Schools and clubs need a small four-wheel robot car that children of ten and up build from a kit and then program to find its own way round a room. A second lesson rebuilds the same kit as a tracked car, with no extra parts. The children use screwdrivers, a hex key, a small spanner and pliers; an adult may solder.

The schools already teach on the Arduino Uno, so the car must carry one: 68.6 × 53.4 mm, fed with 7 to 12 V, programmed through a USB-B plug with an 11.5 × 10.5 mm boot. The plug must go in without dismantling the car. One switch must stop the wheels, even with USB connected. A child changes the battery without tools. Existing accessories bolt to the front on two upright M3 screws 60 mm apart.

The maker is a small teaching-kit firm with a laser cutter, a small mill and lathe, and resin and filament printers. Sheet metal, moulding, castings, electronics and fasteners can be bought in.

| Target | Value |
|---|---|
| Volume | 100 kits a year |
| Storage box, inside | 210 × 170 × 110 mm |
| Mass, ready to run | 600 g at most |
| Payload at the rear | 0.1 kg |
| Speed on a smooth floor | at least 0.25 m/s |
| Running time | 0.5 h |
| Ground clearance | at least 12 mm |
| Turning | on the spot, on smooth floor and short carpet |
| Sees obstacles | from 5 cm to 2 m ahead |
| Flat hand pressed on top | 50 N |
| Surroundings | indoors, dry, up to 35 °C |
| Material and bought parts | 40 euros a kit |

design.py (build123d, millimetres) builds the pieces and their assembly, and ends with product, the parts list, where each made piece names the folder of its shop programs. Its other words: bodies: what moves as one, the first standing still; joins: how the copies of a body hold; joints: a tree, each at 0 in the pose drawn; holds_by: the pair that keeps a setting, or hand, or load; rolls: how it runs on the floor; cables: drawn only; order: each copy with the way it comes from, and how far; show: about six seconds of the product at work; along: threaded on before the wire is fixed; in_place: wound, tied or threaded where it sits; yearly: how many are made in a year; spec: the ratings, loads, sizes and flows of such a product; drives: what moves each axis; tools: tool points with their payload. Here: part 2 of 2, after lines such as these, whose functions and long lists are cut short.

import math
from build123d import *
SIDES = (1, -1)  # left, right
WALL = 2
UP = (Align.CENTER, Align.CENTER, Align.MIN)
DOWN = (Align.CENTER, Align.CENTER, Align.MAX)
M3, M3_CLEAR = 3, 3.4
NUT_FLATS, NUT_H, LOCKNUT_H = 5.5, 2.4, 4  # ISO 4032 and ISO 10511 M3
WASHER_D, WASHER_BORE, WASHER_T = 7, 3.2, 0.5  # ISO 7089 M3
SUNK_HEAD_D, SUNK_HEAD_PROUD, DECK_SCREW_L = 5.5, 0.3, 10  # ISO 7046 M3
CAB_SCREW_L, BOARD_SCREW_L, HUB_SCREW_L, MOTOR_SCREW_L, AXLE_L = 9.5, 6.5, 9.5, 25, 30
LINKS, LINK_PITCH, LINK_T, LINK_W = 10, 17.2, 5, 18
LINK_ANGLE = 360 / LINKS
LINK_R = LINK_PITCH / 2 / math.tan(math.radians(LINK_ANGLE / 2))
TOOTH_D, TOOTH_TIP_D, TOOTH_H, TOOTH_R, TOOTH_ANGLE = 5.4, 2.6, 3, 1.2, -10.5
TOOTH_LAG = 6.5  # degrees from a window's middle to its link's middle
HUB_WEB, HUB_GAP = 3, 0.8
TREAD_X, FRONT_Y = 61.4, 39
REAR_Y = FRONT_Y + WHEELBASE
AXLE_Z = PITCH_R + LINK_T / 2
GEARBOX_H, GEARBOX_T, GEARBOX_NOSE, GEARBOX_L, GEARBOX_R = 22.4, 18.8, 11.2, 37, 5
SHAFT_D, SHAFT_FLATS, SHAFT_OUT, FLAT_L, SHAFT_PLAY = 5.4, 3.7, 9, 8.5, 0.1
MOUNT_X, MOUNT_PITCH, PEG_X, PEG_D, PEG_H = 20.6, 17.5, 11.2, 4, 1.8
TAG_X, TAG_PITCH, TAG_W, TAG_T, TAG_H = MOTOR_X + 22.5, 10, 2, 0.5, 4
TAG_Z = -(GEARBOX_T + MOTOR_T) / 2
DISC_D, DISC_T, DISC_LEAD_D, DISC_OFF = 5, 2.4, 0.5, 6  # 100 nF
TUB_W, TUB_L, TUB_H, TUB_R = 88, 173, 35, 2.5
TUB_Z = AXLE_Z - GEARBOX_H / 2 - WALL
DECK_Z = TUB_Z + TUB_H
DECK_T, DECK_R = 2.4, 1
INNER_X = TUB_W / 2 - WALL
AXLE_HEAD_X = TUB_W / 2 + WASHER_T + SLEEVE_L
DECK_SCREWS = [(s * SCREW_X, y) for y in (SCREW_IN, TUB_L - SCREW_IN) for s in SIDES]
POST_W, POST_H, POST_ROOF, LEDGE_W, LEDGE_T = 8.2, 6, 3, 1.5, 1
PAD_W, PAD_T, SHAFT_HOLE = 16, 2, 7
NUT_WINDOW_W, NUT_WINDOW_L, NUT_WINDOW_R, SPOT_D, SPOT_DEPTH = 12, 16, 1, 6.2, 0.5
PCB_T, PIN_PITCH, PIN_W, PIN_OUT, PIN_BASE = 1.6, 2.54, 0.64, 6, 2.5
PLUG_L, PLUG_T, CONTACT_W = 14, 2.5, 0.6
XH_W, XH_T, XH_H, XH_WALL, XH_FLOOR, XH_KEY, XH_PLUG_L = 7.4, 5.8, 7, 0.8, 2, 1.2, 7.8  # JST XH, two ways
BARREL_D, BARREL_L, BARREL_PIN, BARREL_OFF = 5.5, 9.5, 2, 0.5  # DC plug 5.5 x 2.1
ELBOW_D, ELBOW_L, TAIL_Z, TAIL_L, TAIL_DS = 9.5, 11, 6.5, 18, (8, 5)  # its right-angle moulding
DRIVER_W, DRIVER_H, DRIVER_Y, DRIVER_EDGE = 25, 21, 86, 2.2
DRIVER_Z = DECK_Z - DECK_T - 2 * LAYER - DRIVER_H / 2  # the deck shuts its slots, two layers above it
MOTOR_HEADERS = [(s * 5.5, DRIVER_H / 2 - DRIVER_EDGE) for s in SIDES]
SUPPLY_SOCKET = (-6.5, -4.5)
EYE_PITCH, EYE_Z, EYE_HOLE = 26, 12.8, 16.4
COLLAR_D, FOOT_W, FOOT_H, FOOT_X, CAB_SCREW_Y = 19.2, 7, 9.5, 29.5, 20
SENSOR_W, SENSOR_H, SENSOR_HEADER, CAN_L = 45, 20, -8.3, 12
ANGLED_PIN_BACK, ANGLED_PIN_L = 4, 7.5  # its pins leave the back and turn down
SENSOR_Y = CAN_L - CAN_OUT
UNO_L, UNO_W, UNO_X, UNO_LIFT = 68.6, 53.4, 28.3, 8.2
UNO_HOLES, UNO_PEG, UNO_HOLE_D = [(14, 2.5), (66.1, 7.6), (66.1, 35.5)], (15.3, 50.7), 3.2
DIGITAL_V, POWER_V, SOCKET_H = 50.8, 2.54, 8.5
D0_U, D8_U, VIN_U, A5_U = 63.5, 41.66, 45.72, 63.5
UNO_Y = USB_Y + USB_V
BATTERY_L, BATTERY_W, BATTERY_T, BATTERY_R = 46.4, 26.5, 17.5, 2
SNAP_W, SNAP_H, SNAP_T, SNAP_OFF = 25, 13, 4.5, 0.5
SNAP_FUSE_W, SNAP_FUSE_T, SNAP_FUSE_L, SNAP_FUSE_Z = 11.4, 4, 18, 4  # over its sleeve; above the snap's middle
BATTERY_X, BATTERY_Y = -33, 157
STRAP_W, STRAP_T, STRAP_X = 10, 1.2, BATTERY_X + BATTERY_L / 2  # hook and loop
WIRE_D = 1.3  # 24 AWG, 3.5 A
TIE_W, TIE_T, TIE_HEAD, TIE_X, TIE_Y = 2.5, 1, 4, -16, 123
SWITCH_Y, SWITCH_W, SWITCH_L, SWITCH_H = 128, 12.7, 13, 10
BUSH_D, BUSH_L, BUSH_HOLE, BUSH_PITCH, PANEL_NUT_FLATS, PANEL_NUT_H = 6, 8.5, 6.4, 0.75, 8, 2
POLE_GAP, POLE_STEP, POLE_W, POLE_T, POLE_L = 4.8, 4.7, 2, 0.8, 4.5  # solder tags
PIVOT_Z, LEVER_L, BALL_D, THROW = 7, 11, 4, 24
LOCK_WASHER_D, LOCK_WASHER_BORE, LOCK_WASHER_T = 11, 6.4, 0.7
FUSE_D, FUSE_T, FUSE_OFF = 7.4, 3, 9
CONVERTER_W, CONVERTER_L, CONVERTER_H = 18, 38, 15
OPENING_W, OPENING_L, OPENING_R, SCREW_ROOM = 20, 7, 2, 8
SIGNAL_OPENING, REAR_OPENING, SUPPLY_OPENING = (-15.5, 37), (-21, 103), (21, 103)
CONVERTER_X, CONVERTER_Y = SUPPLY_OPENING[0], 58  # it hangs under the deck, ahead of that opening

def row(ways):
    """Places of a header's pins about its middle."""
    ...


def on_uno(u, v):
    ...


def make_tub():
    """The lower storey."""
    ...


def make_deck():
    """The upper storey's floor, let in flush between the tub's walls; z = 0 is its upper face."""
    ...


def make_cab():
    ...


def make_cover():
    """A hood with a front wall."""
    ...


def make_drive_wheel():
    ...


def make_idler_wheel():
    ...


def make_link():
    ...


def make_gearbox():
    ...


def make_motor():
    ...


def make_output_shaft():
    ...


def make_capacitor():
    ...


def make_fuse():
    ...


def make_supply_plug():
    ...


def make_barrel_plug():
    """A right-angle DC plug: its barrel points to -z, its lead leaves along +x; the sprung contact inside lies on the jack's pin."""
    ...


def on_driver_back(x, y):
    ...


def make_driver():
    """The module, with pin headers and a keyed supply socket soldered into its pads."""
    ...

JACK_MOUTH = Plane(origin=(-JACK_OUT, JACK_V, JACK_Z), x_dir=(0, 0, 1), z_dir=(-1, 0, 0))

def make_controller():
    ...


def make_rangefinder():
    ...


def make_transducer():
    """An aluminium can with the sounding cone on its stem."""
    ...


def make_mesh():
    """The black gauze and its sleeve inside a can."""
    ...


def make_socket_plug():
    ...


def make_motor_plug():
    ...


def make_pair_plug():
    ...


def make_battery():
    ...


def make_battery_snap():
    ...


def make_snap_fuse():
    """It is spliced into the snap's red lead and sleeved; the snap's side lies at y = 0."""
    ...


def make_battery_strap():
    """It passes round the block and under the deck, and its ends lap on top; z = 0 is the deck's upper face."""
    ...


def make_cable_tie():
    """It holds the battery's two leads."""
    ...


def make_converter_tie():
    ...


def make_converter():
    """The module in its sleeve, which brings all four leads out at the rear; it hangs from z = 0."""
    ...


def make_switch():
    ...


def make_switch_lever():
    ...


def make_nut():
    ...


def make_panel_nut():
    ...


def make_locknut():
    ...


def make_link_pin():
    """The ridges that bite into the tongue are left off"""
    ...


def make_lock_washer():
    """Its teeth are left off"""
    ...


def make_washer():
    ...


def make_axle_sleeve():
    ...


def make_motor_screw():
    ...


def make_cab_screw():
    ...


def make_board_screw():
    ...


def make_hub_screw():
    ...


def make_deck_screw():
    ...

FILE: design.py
def make_axle_screw():
    with BuildPart() as screw:
        Cylinder(M3 / 2, AXLE_L, align=DOWN)
        Cylinder(2.75, 3, align=UP)
        chamfer(screw.edges().group_by(Axis.Z)[0] + screw.edges().group_by(Axis.Z)[-1], 0.3)
        with BuildSketch(Plane.XY.offset(3)):
            RegularPolygon(1.25, 6, major_radius=False)
        extrude(amount=-1.6, mode=Mode.SUBTRACT)
    return screw.part


# Places

def outward(side, x, y, z=AXLE_Z):
    """A frame on that side whose z points out of the robot."""
    return Plane(origin=(side * x, y, z), x_dir=(0, side, 0), z_dir=(side, 0, 0)).location


# Each wheel: side, axle, angle of its first spoke, and the way round that its links' tongues point
WHEELS = {"left drive": (1, REAR_Y, 63, -1), "right drive": (-1, REAR_Y, 0, 1), "left idler": (1, FRONT_Y, 66, 1), "right idler": (-1, FRONT_Y, 11, -1)}
WHEEL_AT = {name: outward(side, TREAD_X, y) * Rot(0, 0, spoke) for name, (side, y, spoke, way) in WHEELS.items()}
DRIVES, IDLERS = list(WHEELS)[:2], list(WHEELS)[2:]
LINK_AT = [WHEEL_AT[name] * Rot(0, 0, TOOTH_ANGLE + way * (TOOTH_LAG + k * LINK_ANGLE)) * Plane(origin=(LINK_R, 0, 0), x_dir=(0, way, 0), z_dir=(1, 0, 0)).location
           for name, (side, y, spoke, way) in WHEELS.items() for k in range(LINKS)]
# Motors and battery lie behind the driven axle, so that it bears about 70% of the weight; dragging the idlers round in a turn needs 62%
MOTOR_AT = [Plane(origin=(s * INNER_X, REAR_Y, AXLE_Z), x_dir=(0, 1, 0), z_dir=(s, 0, 0)).location for s in SIDES]
MOUNTS = [(s, REAR_Y + MOUNT_X, AXLE_Z + k * MOUNT_PITCH / 2) for s in SIDES for k in SIDES]
ON_DECK = Pos(0, 0, DECK_Z)
FORWARD = Rot(90, 0, 0)
SENSOR_AT = Pos(0, SENSOR_Y, DECK_Z + EYE_Z) * FORWARD
SENSOR_PLUG_AT = SENSOR_AT * Pos(0, SENSOR_HEADER - ANGLED_PIN_L + PIN_OUT, -PCB_T - ANGLED_PIN_BACK) * Rot(90, 0, 0)
DRIVER_AT = Pos(0, DRIVER_Y, DRIVER_Z) * FORWARD
DRIVER_PLUG_AT = DRIVER_AT * Pos(0, DRIVER_EDGE - DRIVER_H / 2, PIN_BASE)
MOTOR_PLUGS_AT = [DRIVER_AT * on_driver_back(*place) * Pos(0, 0, PIN_BASE) for place in MOTOR_HEADERS]
XH_PLUG_AT = DRIVER_AT * on_driver_back(*SUPPLY_SOCKET) * Pos(0, 0, XH_FLOOR)
UNO_AT = Pos(UNO_X, UNO_Y, DECK_Z + UNO_LIFT + PCB_T) * Rot(0, 0, 180)
# D5 and D6; D9 and D10; A0 and A1; 5V and GND
RIGHT_PLUG_AT, LEFT_PLUG_AT, ECHO_PLUG_AT, SENSOR_SUPPLY_PLUG_AT = PAIR_PLUGS_AT = [
    Pos(*on_uno(last - back * PIN_PITCH, v), UNO_AT.position.Z + SOCKET_H)
    for last, back, v in ((D0_U, 5.5, DIGITAL_V), (D8_U, 1.5, DIGITAL_V), (A5_U, 4.5, POWER_V), (VIN_U, 2.5, POWER_V))]
BARREL_AT = UNO_AT * JACK_MOUTH.offset(BARREL_OFF).location * Rot(0, 0, -90)  # its lead leaves rearward, clear of the cover's roof
BATTERY_AT = Pos(BATTERY_X, BATTERY_Y, DECK_Z + BATTERY_W / 2)
SNAP_FUSE_AT = BATTERY_AT * Pos(-SNAP_OFF - SNAP_T / 2, -SNAP_H / 2, SNAP_FUSE_Z)
CONVERTER_AT = Pos(CONVERTER_X, CONVERTER_Y, DECK_Z - DECK_T)
SWITCH_AT = Pos(0, SWITCH_Y, DECK_Z - DECK_T)
FUSE_AT = SWITCH_AT * Pos(POLE_GAP / 2 + FUSE_OFF, -(POLE_STEP + POLE_T + DISC_LEAD_D) / 2, -SWITCH_H - POLE_L / 2) * Rot(0, 0, 180)

if __name__ == "__main__":
    drive_wheel, idler_wheel, link, link_pin = make_drive_wheel(), make_idler_wheel(), make_link(), make_link_pin()
    gearbox, motor, output_shaft, capacitor = make_gearbox(), make_motor(), make_output_shaft(), make_capacitor()
    transducer, mesh, socket_plug, pair_plug = make_transducer(), make_mesh(), make_socket_plug(), make_pair_plug()
    nut, locknut, washer, axle_screw, motor_screw = make_nut(), make_locknut(), make_washer(), make_axle_screw(), make_motor_screw()
    deck_screw, cab_screw, board_screw, hub_screw = make_deck_screw(), make_cab_screw(), make_board_screw(), make_hub_screw()
    motor_plug, axle_sleeve, flip = make_motor_plug(), make_axle_sleeve(), Rot(180, 0, 0)
    assembly = Compound(children=[
        Pos(0, 0, TUB_Z) * make_tub(),  # Tub-1
        ON_DECK * make_deck(),  # Deck-1
        ON_DECK * make_cab(),  # Cab-1
        ON_DECK * make_cover(),  # Cover-1
        *[WHEEL_AT[name] * drive_wheel for name in DRIVES],  # Drive wheel
        *[WHEEL_AT[name] * idler_wheel for name in IDLERS],  # Idler wheel
        *[place * link for place in LINK_AT],  # Link
        *[place * Pos(LINK_PITCH / 2, 0, 0) * FORWARD * link_pin for place in LINK_AT],  # Link pin
        *[place * gearbox for place in MOTOR_AT],  # Gearbox
        *[place * motor for place in MOTOR_AT],  # Motor
        *[WHEEL_AT[name] * Pos(0, 0, INNER_X - TREAD_X) * output_shaft for name in DRIVES],  # Output shaft
        *[place * Pos(TAG_X - DISC_OFF, 0, TAG_Z - TAG_H / 2) * capacitor for place in MOTOR_AT],  # Capacitor
        *[outward(s, TUB_W / 2 - SPOT_DEPTH, y, z) * motor_screw for s, y, z in MOUNTS],  # Motor screw
        *[outward(s, INNER_X - GEARBOX_T, y, z) * flip * Rot(0, 0, 90) * locknut for s, y, z in MOUNTS],  # Motor nut
        *[WHEEL_AT[name] * Pos(0, 0, INNER_X + SHAFT_OUT + HUB_WEB - TREAD_X) * hub_screw for name in DRIVES],  # Hub screw
        *[outward(s, AXLE_HEAD_X, FRONT_Y) * axle_screw for s in SIDES],  # Axle screw
        *[outward(s, TUB_W / 2 + WASHER_T, FRONT_Y) * axle_sleeve for s in SIDES],  # Axle sleeve
        *[outward(s, TUB_W / 2, FRONT_Y) * washer for s in SIDES],  # Axle washer
        *[outward(s, INNER_X - PAD_T, FRONT_Y) * flip * Rot(0, 0, 90) * locknut for s in SIDES],  # Axle locknut
        *[Pos(x, y, DECK_Z) * deck_screw for x, y in DECK_SCREWS],  # Deck screw
        *[Pos(x, y, DECK_Z - DECK_T - POST_ROOF - NUT_H) * Rot(0, 0, 90) * nut for x, y in DECK_SCREWS],  # Deck nut
        *[Pos(s * FOOT_X, CAB_SCREW_Y, DECK_Z - DECK_T) * flip * cab_screw for s in SIDES],  # Cab screw
        SENSOR_AT * make_rangefinder(),  # Rangefinder-1
        *[SENSOR_AT * Pos(s * EYE_PITCH / 2, 0) * transducer for s in SIDES],  # Transducer
        *[SENSOR_AT * Pos(s * EYE_PITCH / 2, 0) * Rot(0, 0, 20) * mesh for s in SIDES],  # Transducer mesh
        DRIVER_AT * make_driver(),  # Motor driver-1
        UNO_AT * make_controller(),  # Controller-1
        *[UNO_AT * Pos(u, v) * board_screw for u, v in UNO_HOLES],  # Controller screw
        *[place * socket_plug for place in (SENSOR_PLUG_AT, DRIVER_PLUG_AT)],  # Socket plug
        *[place * motor_plug for place in MOTOR_PLUGS_AT],  # Motor plug
        XH_PLUG_AT * make_supply_plug(),  # Supply plug-1
        BARREL_AT * make_barrel_plug(),  # Barrel plug-1
        *[place * pair_plug for place in PAIR_PLUGS_AT],  # Pair plug
        BATTERY_AT * make_battery(),  # Battery-1
        BATTERY_AT * make_battery_snap(),  # Battery snap-1
        SNAP_FUSE_AT * make_snap_fuse(),  # Snap fuse-1
        Pos(STRAP_X, BATTERY_Y, DECK_Z) * make_battery_strap(),  # Battery strap-1
        Pos(TIE_X, TIE_Y, DECK_Z) * make_cable_tie(),  # Cable tie-1
        CONVERTER_AT * make_converter(),  # Converter-1
        Pos(CONVERTER_X, CONVERTER_Y, DECK_Z) * make_converter_tie(),  # Converter tie-1
        FUSE_AT * make_fuse(),  # Fuse-1
        SWITCH_AT * make_switch(),  # Switch-1
        SWITCH_AT * Pos(0, 0, PIVOT_Z) * Rot(-THROW / 2, 0, 0) * make_switch_lever(),  # Switch lever-1
        Pos(0, SWITCH_Y, DECK_Z) * make_lock_washer(),  # Switch washer-1
        Pos(0, SWITCH_Y, DECK_Z + LOCK_WASHER_T) * make_panel_nut(),  # Switch nut-1
    ])


RISE, FALL, AHEAD, BACK, LEFT, RIGHT = [0, 0, 1], [0, 0, -1], [0, -1, 0], [0, 1, 0], [1, 0, 0], [-1, 0, 0]


def copies(name, *numbers):
    return [f"{name}-{n}" for n in numbers]


def ring(name, wheel):
    """The links or pins of that wheel."""
    first = list(WHEELS).index(wheel) * LINKS + 1
    return copies(name, *range(first, first + LINKS))


def spot(place, x=0, y=0, z=0):
    return list((place * Pos(x, y, z)).position)


def tyre_steps(wheel, hub):
    """Each link is laid on top of the drum and pinned at once to the one before, and the wheel is turned on; the last pin closes the ring."""
    links, pins, places = ring("Link", wheel), ring("Link pin", wheel), LINK_AT[list(WHEELS).index(wheel) * LINKS:]
    lay = [{"put": [name], "from": list(place.z_axis.direction), "travel": 15} for name, place in zip(links, places)]
    press = [{"put": [name], "from": [WHEELS[wheel][0], 0, 0], "travel": 25} for name in pins]
    return [{"put": [hub]}, lay[0], *[step for pair in zip(lay[1:], press) for step in pair], press[-1]]


def running_gear_steps(n, side):
    out, inward, drive, idler = [side, 0, 0], [-side, 0, 0], DRIVES[n - 1], IDLERS[n - 1]
    return [
        {"group": f"gearmotor {n}", "steps": [
            {"put": [f"Gearbox-{n}", f"Motor-{n}", f"Output shaft-{n}"]},
            {"put": [f"Capacitor-{n}"], "from": inward, "travel": 10}]},
        {"put": [f"@gearmotor {n}"], "path": [[-side * (SHAFT_OUT + LEDGE_W + 1), 0, 0], [0, 0, 40]]},
        {"put": copies("Motor screw", 2 * n - 1, 2 * n), "from": out, "travel": 30},
        *[{"put": [name], "path": [[-side * 6, 0, 0], [0, 0, 40]]} for name in copies("Motor nut", 2 * n, 2 * n - 1)],
        {"group": drive, "steps": tyre_steps(drive, f"Drive wheel-{n}")},
        {"put": [f"@{drive}"], "from": out, "travel": 15},
        {"put": [f"Hub screw-{n}"], "from": out, "travel": 35},
        {"group": idler, "steps": [
            *tyre_steps(idler, f"Idler wheel-{n}"),
            {"put": [f"Axle screw-{n}"], "from": out, "travel": 45},
            {"put": [f"Axle sleeve-{n}"], "from": inward, "travel": 35},
            {"put": [f"Axle washer-{n}"], "from": inward, "travel": 15}]},
        {"put": [f"Axle locknut-{n}"], "from": RISE, "travel": 30},
        {"put": [f"@{idler}"], "from": out, "travel": 15}]


def wire(colour, *way):
    return {"d": WIRE_D, "finish": f"{colour} plastic", "through": [["frame", list(point), list(heading)] for point, heading in way]}


def wiring():
    loop = 5  # radius of the bends
    under, low = DECK_Z - DECK_T, TUB_Z + WALL + WIRE_D
    plug_top = spot(ECHO_PLUG_AT, z=PLUG_L)[2]
    rear = REAR_OPENING[1]
    wires = []

    def pins(*plugs):
        return [spot(plug, x, 0, PLUG_L) for plug in plugs for x in row(2)]

    def switch_tag(pole, step, aside=0):
        """pole: 1 for plus, -1 for minus; step: -1 the front tag, 0 the common one, 1 the rear one."""
        return spot(SWITCH_AT, pole * POLE_GAP / 2 + aside * WIRE_D / 2, step * POLE_STEP, -SWITCH_H - POLE_L)

    # Controller down through the deck to the driver's inputs, with a loop of slack for lifting the deck
    for top, x, colour in zip(pins(RIGHT_PLUG_AT, LEFT_PLUG_AT), row(4), ("orange", "yellow", "green", "blue")):
        end, y = spot(DRIVER_PLUG_AT, x, 0, PLUG_L), SIGNAL_OPENING[1]
        wires.append(wire(colour, (top, RISE), ((top[0], (top[1] + y) / 2, plug_top + loop), AHEAD), ((top[0], y, plug_top), FALL), ((top[0], y, under), FALL),
                          ((top[0], y - 4 * loop, low + loop + 2), FALL), ((top[0], y - 3 * loop + 2, low), BACK), ((x - 3, end[1] - 3 * loop, low + loop), [0.4, 1, 0.6]), (end, BACK)))

    # Rangefinder's pins, from the robot's right: VCC to 5 V, TRIG to A1, ECHO to A0, GND; the lead runs rearward under the deck
    a1, a0, ground, five_volts = pins(ECHO_PLUG_AT, SENSOR_SUPPLY_PLUG_AT)
    for x, end, lane, sag, colour in zip(row(4), (five_volts, a1, a0, ground), (-18, a1[0], a0[0], -20), (3, 0, 0, 0), ("red", "white", "grey", "black")):
        start, level = spot(SENSOR_PLUG_AT, x, 0, PLUG_L), under - loop - sag
        wires.append(wire(colour, (start, FALL), ((x, start[1] + loop + sag, start[2] - loop - sag), BACK), ((x, SIGNAL_OPENING[1] + loop, level), BACK),
                          ((lane, DRIVER_Y - loop, level), BACK), ((lane, rear - loop - sag, level), BACK), ((lane, rear, under), RISE),
                          ((end[0], end[1] + 2 * loop, plug_top), RISE), ((end[0], end[1] + loop, plug_top + loop), AHEAD), (end, FALL)))

    # Driver to the motors' tags; turning a plug round reverses its motor
    for side, plug in zip(SIDES, MOTOR_PLUGS_AT):
        for k, colour in zip(SIDES, ("red", "black")):
            start, lane = spot(plug, side * k * PIN_PITCH / 2, 0, PLUG_L), side * (11 + k)
            tag = (side * (INNER_X + TAG_Z - TAG_H), REAR_Y + TAG_X, AXLE_Z + k * TAG_PITCH / 2)
            wires.append(wire(colour, (start, BACK), ((start[0] + side, start[1] + loop + 1, start[2] - loop - 1), FALL), ((lane, SWITCH_Y - loop, AXLE_Z), BACK),
                              ((lane, tag[1] - 2 * loop, tag[2]), BACK), (tag, [side, 0, 0])))

    for pole, contact, colour in zip(SIDES, row(2), ("red", "black")):
        # The snap's leads run slack to the cable tie, so that the block lifts out, and end on the switch's rear tags
        # Plus starts at the far end of the snap's fuse, minus at the snap itself, below the fuse
        start = spot(SNAP_FUSE_AT, 0, -SNAP_FUSE_L) if pole > 0 else spot(SNAP_FUSE_AT, 0, 0, -2 * SNAP_FUSE_Z)
        tag = switch_tag(pole, 1)
        hole, x = REAR_OPENING[0] - OPENING_W / 2 + OPENING_R + (1 - pole) * WIRE_D / 2, TIE_X - pole * WIRE_D / 2
        wires.append(wire(colour, (start, AHEAD), ((hole, rear + 2 * loop, start[2] - 2), AHEAD), ((hole, rear + pole, under + 1), FALL),
                          ((hole + loop + 1, rear + loop + pole, under - loop), [1, 1, 0]), ((x, TIE_Y - 2, under - WIRE_D / 2), BACK), ((x, TIE_Y + 2, under - WIRE_D / 2), BACK),
                          ((x, tag[1] + loop + pole, under - loop - 1), [0, 1, -0.5]), (((x + tag[0]) / 2, tag[1] + 2.5 * loop + pole, tag[2] + 3), LEFT), (tag, AHEAD)))

        # From the barrel plug down through the deck to the converter's output, and from its input to the switch's common tags
        start, tag = spot(BARREL_AT, TAIL_L, pole * WIRE_D / 2, TAIL_Z), switch_tag(pole, 0, 1)
        x = SUPPLY_OPENING[0] - pole * WIRE_D
        wires.append(wire(colour, (start, BACK), ((start[0] - loop, start[1] + loop, start[2]), RIGHT), ((x, rear + pole, DECK_Z + loop), FALL), ((x, rear + pole, under - 2), FALL),
                          (spot(CONVERTER_AT, -pole * WIRE_D, CONVERTER_L / 2, -6), AHEAD)))
        start = spot(CONVERTER_AT, pole * WIRE_D, CONVERTER_L / 2, -12)
        wires.append(wire(colour, (start, BACK), ((start[0], rear - loop, start[2]), BACK),
                          ((loop + 2 * pole, REAR_Y, AXLE_Z - loop + pole), [-1, 1.5, 0]), (tag, RISE)))

        # Plus from the front tag, behind the fuse, and minus from its common tag, to the driver: one wire in each contact of the plug
        # Both lie in a loop on the floor, long enough to hold the deck aside and push the plug in
        tag, end = switch_tag(pole, -1 if pole > 0 else 0, -1), spot(XH_PLUG_AT, 0, contact, XH_PLUG_L)
        bend, x = TUB_L - 3 * loop + 2 * pole, -loop - 3 - pole
        wires.append(wire(colour, (tag, FALL), ((loop + pole, bend - loop - 2, low), BACK), ((-1.5, bend, low), RIGHT),
                          ((x, bend - loop - 2, low), AHEAD), ((x, SWITCH_Y - loop, low), AHEAD), (end, AHEAD)))
    return wires


PINK, BLUE = "#ff6f96 plastic", "#1f66b8 plastic"
GEARMOTOR = "TT DC gear motor 1:120, 3 to 12 V, double shaft; at 6 V it runs at 120 rpm and stalls at 0.14 N m and 0.8 A"
RANGEFINDER = "HC-SR04 ultrasonic rangefinder module 5 V 15 mA"
SWITCH = "MTS-202 miniature two-pole toggle switch 3 A"
HUBS = dict(zip(WHEELS, copies("Drive wheel", 1, 2) + copies("Idler wheel", 1, 2)))

product = {
    "name": "Printed four-wheel robot kit",
    "yearly": 100,
    "pieces": {
        "Tub": {"folder": "tub", "material": "PLA", "finish": PINK},
        "Deck": {"folder": "deck", "material": "PLA", "finish": PINK},
        "Cab": {"folder": "cab", "material": "PLA", "finish": PINK},
        "Cover": {"folder": "cover", "material": "PLA", "finish": BLUE},
        "Drive wheel": {"folder": "drive_wheel", "material": "PLA", "finish": PINK},
        "Idler wheel": {"folder": "idler_wheel", "material": "PLA", "finish": PINK},
        "Link": {"folder": "link", "material": "PLA", "finish": BLUE},
        "Link pin": {"bought": "centre-grooved pin ISO 8742 2x20, knurled middle third", "material": "steel", "finish": "blackened steel", "grams": 0.49},
        "Gearbox": {"bought": GEARMOTOR, "material": "ABS", "finish": "yellow plastic", "grams": 11},
        "Motor": {"bought": GEARMOTOR, "material": "steel", "finish": "zinc steel", "grams": 17},
        "Output shaft": {"bought": GEARMOTOR, "material": "acetal (POM)", "finish": "white plastic", "grams": 1},
        "Capacitor": {"bought": "ceramic disc capacitor 100 nF 50 V (104)", "finish": "#c8742c plastic", "grams": 0.2},
        "Rangefinder": {"bought": RANGEFINDER, "material": "FR4", "finish": "#174a9c plastic", "grams": 4.5},
        "Transducer": {"bought": RANGEFINDER, "material": "aluminium", "finish": "aluminium", "grams": 2},
        "Transducer mesh": {"bought": RANGEFINDER, "finish": "black plastic", "grams": 0.1},
        "Motor driver": {"bought": "MX1508 dual H-bridge motor driver module 2 to 10 V, 1.5 A a channel", "material": "FR4", "finish": "red plastic", "grams": 3},
        "Controller": {"bought": "Arduino Uno R3 controller board, 7 to 12 V (limits 6 to 20)", "material": "FR4", "finish": "#0b7285 plastic", "grams": 25},
        "Socket plug": {"bought": "jumper plug 2.54 mm, 4 sockets", "finish": "black plastic", "grams": 0.6},
        "Motor plug": {"bought": "jumper plug 2.54 mm, 2 sockets", "finish": "black plastic", "grams": 0.3},
        "Supply plug": {"bought": "JST XHP-2 keyed plug 3 A", "finish": "white plastic", "grams": 0.3},
        "Barrel plug": {"bought": "slim right-angle DC plug 5.5 x 2.1, centre positive, with leads", "finish": "black plastic", "grams": 3},
        "Pair plug": {"bought": "jumper plug 2.54 mm, 2 pins", "finish": "black plastic", "grams": 0.3},
        "Battery": {"bought": "9 V block battery 6HR61, NiMH 8.4 V 250 mAh", "finish": "#2e7d4f paint", "grams": 45},
        "Battery snap": {"bought": "snap connector for a 9 V block, with leads", "finish": "black plastic", "grams": 2},
        "Snap fuse": {"bought": "resettable PTC fuse MF-R075, holds 0.75 A, trips at 1.5 A, 60 V, in a heat-shrink sleeve", "finish": "black plastic", "grams": 0.8},
        "Battery strap": {"bought": "hook-and-loop strap 10 x 130", "material": "fabric", "finish": "black fabric", "grams": 0.6},
        "Cable tie": {"bought": "cable tie 2.5 x 100", "material": "PA6", "finish": "black plastic", "grams": 0.1},
        "Converter": {"bought": "MT3608 step-up converter module 2 to 24 V, set to 9 V, in a heat-shrink sleeve", "finish": "black plastic", "grams": 5},
        "Converter tie": {"bought": "cable tie 2.5 x 150", "material": "PA6", "finish": "black plastic", "grams": 0.2},
        "Fuse": {"bought": "resettable PTC fuse MF-R040, holds 0.4 A, trips at 0.8 A, 60 V", "finish": "#d9a521 plastic", "grams": 0.3},
        "Switch washer": {"bought": "toothed lock washer DIN 6797 J 6.4", "material": "steel", "finish": "zinc steel", "grams": 0.3},
        "Switch": {"bought": SWITCH, "finish": "#2a5db0 plastic", "grams": 4.5,
                   "threads": [{"male": True, "d": BUSH_D, "pitch": BUSH_PITCH, "from": [0, 0, BUSH_L], "to": [0, 0, 0]}]},
        "Switch lever": {"bought": SWITCH, "finish": "chrome", "grams": 0.7},
        "Switch nut": {"bought": "panel nut M6x0.75", "material": "brass", "finish": "chrome", "grams": 0.4,
                       "threads": [{"male": False, "d": BUSH_D, "pitch": BUSH_PITCH, "from": [0, 0, 0], "to": [0, 0, PANEL_NUT_H]}]},
        "Deck screw": {"bought": "countersunk cross-recess screw ISO 7046 M3x10", "material": "steel", "finish": "zinc steel", "grams": 0.6,
                       "threads": [{"male": True, "d": M3, "pitch": 0.5, "from": [0, 0, (M3 - SUNK_HEAD_D) / 2], "to": [0, 0, SUNK_HEAD_PROUD - DECK_SCREW_L]}]},
        "Deck nut": {"bought": "ISO4032 M3"},
        "Motor screw": {"bought": "ISO7045 M3x25"},
        "Motor nut": {"bought": "ISO10511 M3"},
        "Hub screw": {"bought": "TAPPING 2.2x9.5"},
        "Axle screw": {"bought": "ISO4762 M3x30"},
        "Axle sleeve": {"bought": "spacer sleeve for M3, 4 x 3.2 x 20", "material": "stainless steel 304", "finish": "stainless steel", "grams": 0.7},
        "Axle washer": {"bought": "ISO7089 M3"},
        "Axle locknut": {"bought": "ISO10511 M3"},
        "Cab screw": {"bought": "TAPPING 2.9x9.5"},
        "Controller screw": {"bought": "TAPPING 2.2x6.5"},
    },
    # The links hinge on their pins, but a closed ring can't flex on its drum, so each ring counts as part of its wheel
    "bodies": {
        "frame": ["Tub-1"],
        **{name: [HUBS[name], f"Output shaft-{n}", f"Hub screw-{n}", *ring("Link", name), *ring("Link pin", name)] for n, name in enumerate(DRIVES, 1)},
        **{name: [HUBS[name], *ring("Link", name), *ring("Link pin", name)] for name in IDLERS},
        "lever": ["Switch lever-1"],
    },
    "joins": [
        *[[pin, link, "press"] for name in WHEELS for pin, link in zip(ring("Link pin", name), ring("Link", name))],
        *[[f"Capacitor-{n}", f"Motor-{n}", "solder"] for n in (1, 2)],
        ["Fuse-1", "Switch-1", "solder"],
        ["Socket plug-1", "Rangefinder-1", "press"],
        *[[plug, "Motor driver-1", "press"] for plug in ["Socket plug-2", "Supply plug-1", *copies("Motor plug", 1, 2)]],
        *[[plug, "Controller-1", "press"] for plug in ["Barrel plug-1", *copies("Pair plug", 1, 2, 3, 4)]],
        ["Battery snap-1", "Battery-1", "press"],
        ["Snap fuse-1", "Battery snap-1", "solder"],
        ["Battery strap-1", "Battery-1", "tie"],
        ["Cable tie-1", "Deck-1", "tie"],
        *[["Converter tie-1", held, "tie"] for held in ("Deck-1", "Converter-1")],
        ["Cover-1", "Deck-1", "snap"],
    ],
    "joints": [
        *[{"name": name, "type": "hinge", "on": "frame", "moves": name, "at": spot(WHEEL_AT[name]), "axis": [1, 0, 0]} for name in WHEELS],
        {"name": "switch", "type": "hinge", "on": "frame", "moves": "lever", "at": spot(SWITCH_AT, z=PIVOT_Z), "axis": [1, 0, 0], "range": [0, THROW],
         "holds_by": ["Switch lever-1", "Switch-1"]},
    ],
    # The speed is the motors' at 6 V; the peak is what each gives on the battery when both start together
    "drives": [{"joint": name, "by": [f"Gearbox-{n}", f"Output shaft-{n}"], "rated": 0.03, "peak": 0.12, "speed": 720, "brake": False} for n, name in enumerate(DRIVES, 1)],
    "tools": [{"on": "Deck-1", "at": [TUB_W / 3, BATTERY_Y, DECK_Z], "payload_kg": 0.1}],
    "rolls": {"along": AHEAD, "wheels": [[name, *ring("Link", name)] for name in WHEELS]},
    # Battery rail, 8.4 V from the NiMH block (9.8 V when full, 1.3 ohm inside): fuse at the snap (0.3 ohm), lead to the two-pole toggle switch, the stop. Two branches leave its tags.
    # Motor branch: fuse (0.7 ohm), keyed XH plug, driver. 0.2 A cruising, 0.4 A with the wheels slipping, 1.4 A at a start or with both motors stalled.
    # One jammed wheel draws 0.9 A at full duty (1.1 A from a full block): enough to trip the fuse, and within the driver's 1.5 A a channel.
    # Logic branch, 0.1 A: step-up converter, then barrel plug into the controller's jack, which sees 9 V, even when both motors stall and pull the rail to about 6 V.
    # The jack's own series diode keeps USB power from the driver, so the switch stops the wheels on USB too.
    # Converter and driver can't bear a reversed block, so the switch must be off while the block is changed.
    # 5 V rail, from the controller's regulator, 15 mA: the rangefinder's VCC and GND; its TRIG and ECHO go to A1 and A0.
    # Right motor: driver channel A, inputs from D5 and D6. Left motor: channel B, inputs from D9 and D10. All four pins have PWM; each motor has 100 nF across its tags.
    # There is no brake or encoder. Both plugs on the battery rail are keyed; the jumpers sit on the boards' own plain headers and go by their colours.
    "cables": wiring(),
    "order": [
        {"put": ["Tub-1"]},
        *[{"put": [f"Deck nut-{n}"], "path": [[0, 10 if y < TUB_L / 2 else -10, 0], [-x / 8, 0, 0], [0, 0, 20]]} for n, (x, y) in enumerate(DECK_SCREWS, 1)],
        *[step for n, side in enumerate(SIDES, 1) for step in running_gear_steps(n, side)],
        {"put": ["Motor driver-1"], "from": RISE, "travel": 30},
        {"put": copies("Motor plug", 1, 2), "path": [[0, 10, 0], [0, 0, 30]]},
        {"group": "head", "steps": [
            {"put": ["Cab-1"]},
            {"put": ["Rangefinder-1", *copies("Transducer", 1, 2), *copies("Transducer mesh", 1, 2)], "from": BACK, "travel": 35}]},
        {"group": "fused snap", "steps": [{"put": ["Battery snap-1"]}, {"put": ["Snap fuse-1"], "from": AHEAD, "travel": 10}]},
        {"group": "battery", "steps": [{"put": ["Battery-1"]}, {"put": ["@fused snap"], "from": RIGHT, "travel": 10}]},
        {"group": "upper storey", "steps": [
            {"put": ["Deck-1"]},
            {"put": ["@head"], "from": RISE, "travel": 25},
            {"put": copies("Cab screw", 1, 2), "from": FALL, "travel": 15},
            {"put": ["Socket plug-1"], "from": FALL, "travel": 15},
            {"put": ["Switch-1", "Switch lever-1"], "path": [[0, 0, -BUSH_L - 0.5], [0, -2, -12]]},
            *[{"put": [name], "path": [[0, 0, BUSH_L - DECK_T], [0, 2, 12]]} for name in ("Switch washer-1", "Switch nut-1")],
            {"put": ["Fuse-1"], "from": FALL, "travel": 10},
            {"put": ["Converter-1"], "from": FALL, "travel": 20},
            {"put": ["Converter tie-1"], "in_place": "tied"},
            {"put": ["Controller-1"], "from": RISE, "travel": 25},
            {"put": copies("Controller screw", 1, 2, 3), "from": RISE, "travel": 25},
            {"put": copies("Pair plug", 1, 2, 3, 4), "from": RISE, "travel": 15},
            {"put": ["Barrel plug-1"], "from": LEFT, "travel": 15},
            {"put": ["@battery"], "from": RISE, "travel": 25},
            {"put": ["Battery strap-1"], "in_place": "tied"},
            {"put": ["Cable tie-1"], "in_place": "tied"}]},
        # The upper storey is now fully wired and soldered; the two plugs that hang from it go on the driver, and it is lowered on their slack
        {"put": ["Supply plug-1"], "path": [[0, 20, 0], [0, 0, 30]]},
        {"put": ["Socket plug-2"], "path": [[0, -10, 0], [0, 0, 30]]},
        {"put": ["@upper storey"], "from": RISE, "travel": 30},
        {"put": copies("Deck screw", 1, 2, 3, 4), "from": RISE, "travel": 40},
        {"put": ["Cover-1"], "from": RISE, "travel": 45},
    ],
    "show": [
        {"move": {"switch": THROW}, "seconds": 0.5},
        {"move": {"roll": 300}, "seconds": 2},
        {"move": {"roll": 120}, "seconds": 1.3},
        {"move": {"roll": 330}, "seconds": 1.5},
        {"move": {"switch": 0}, "seconds": 0.5},
    ],
    "spec": {"grams": 432, "volts": 8.4, "run_hours": 0.5, "loads": [{"on": "Cover-1", "newtons": 50, "way": FALL}]},
}
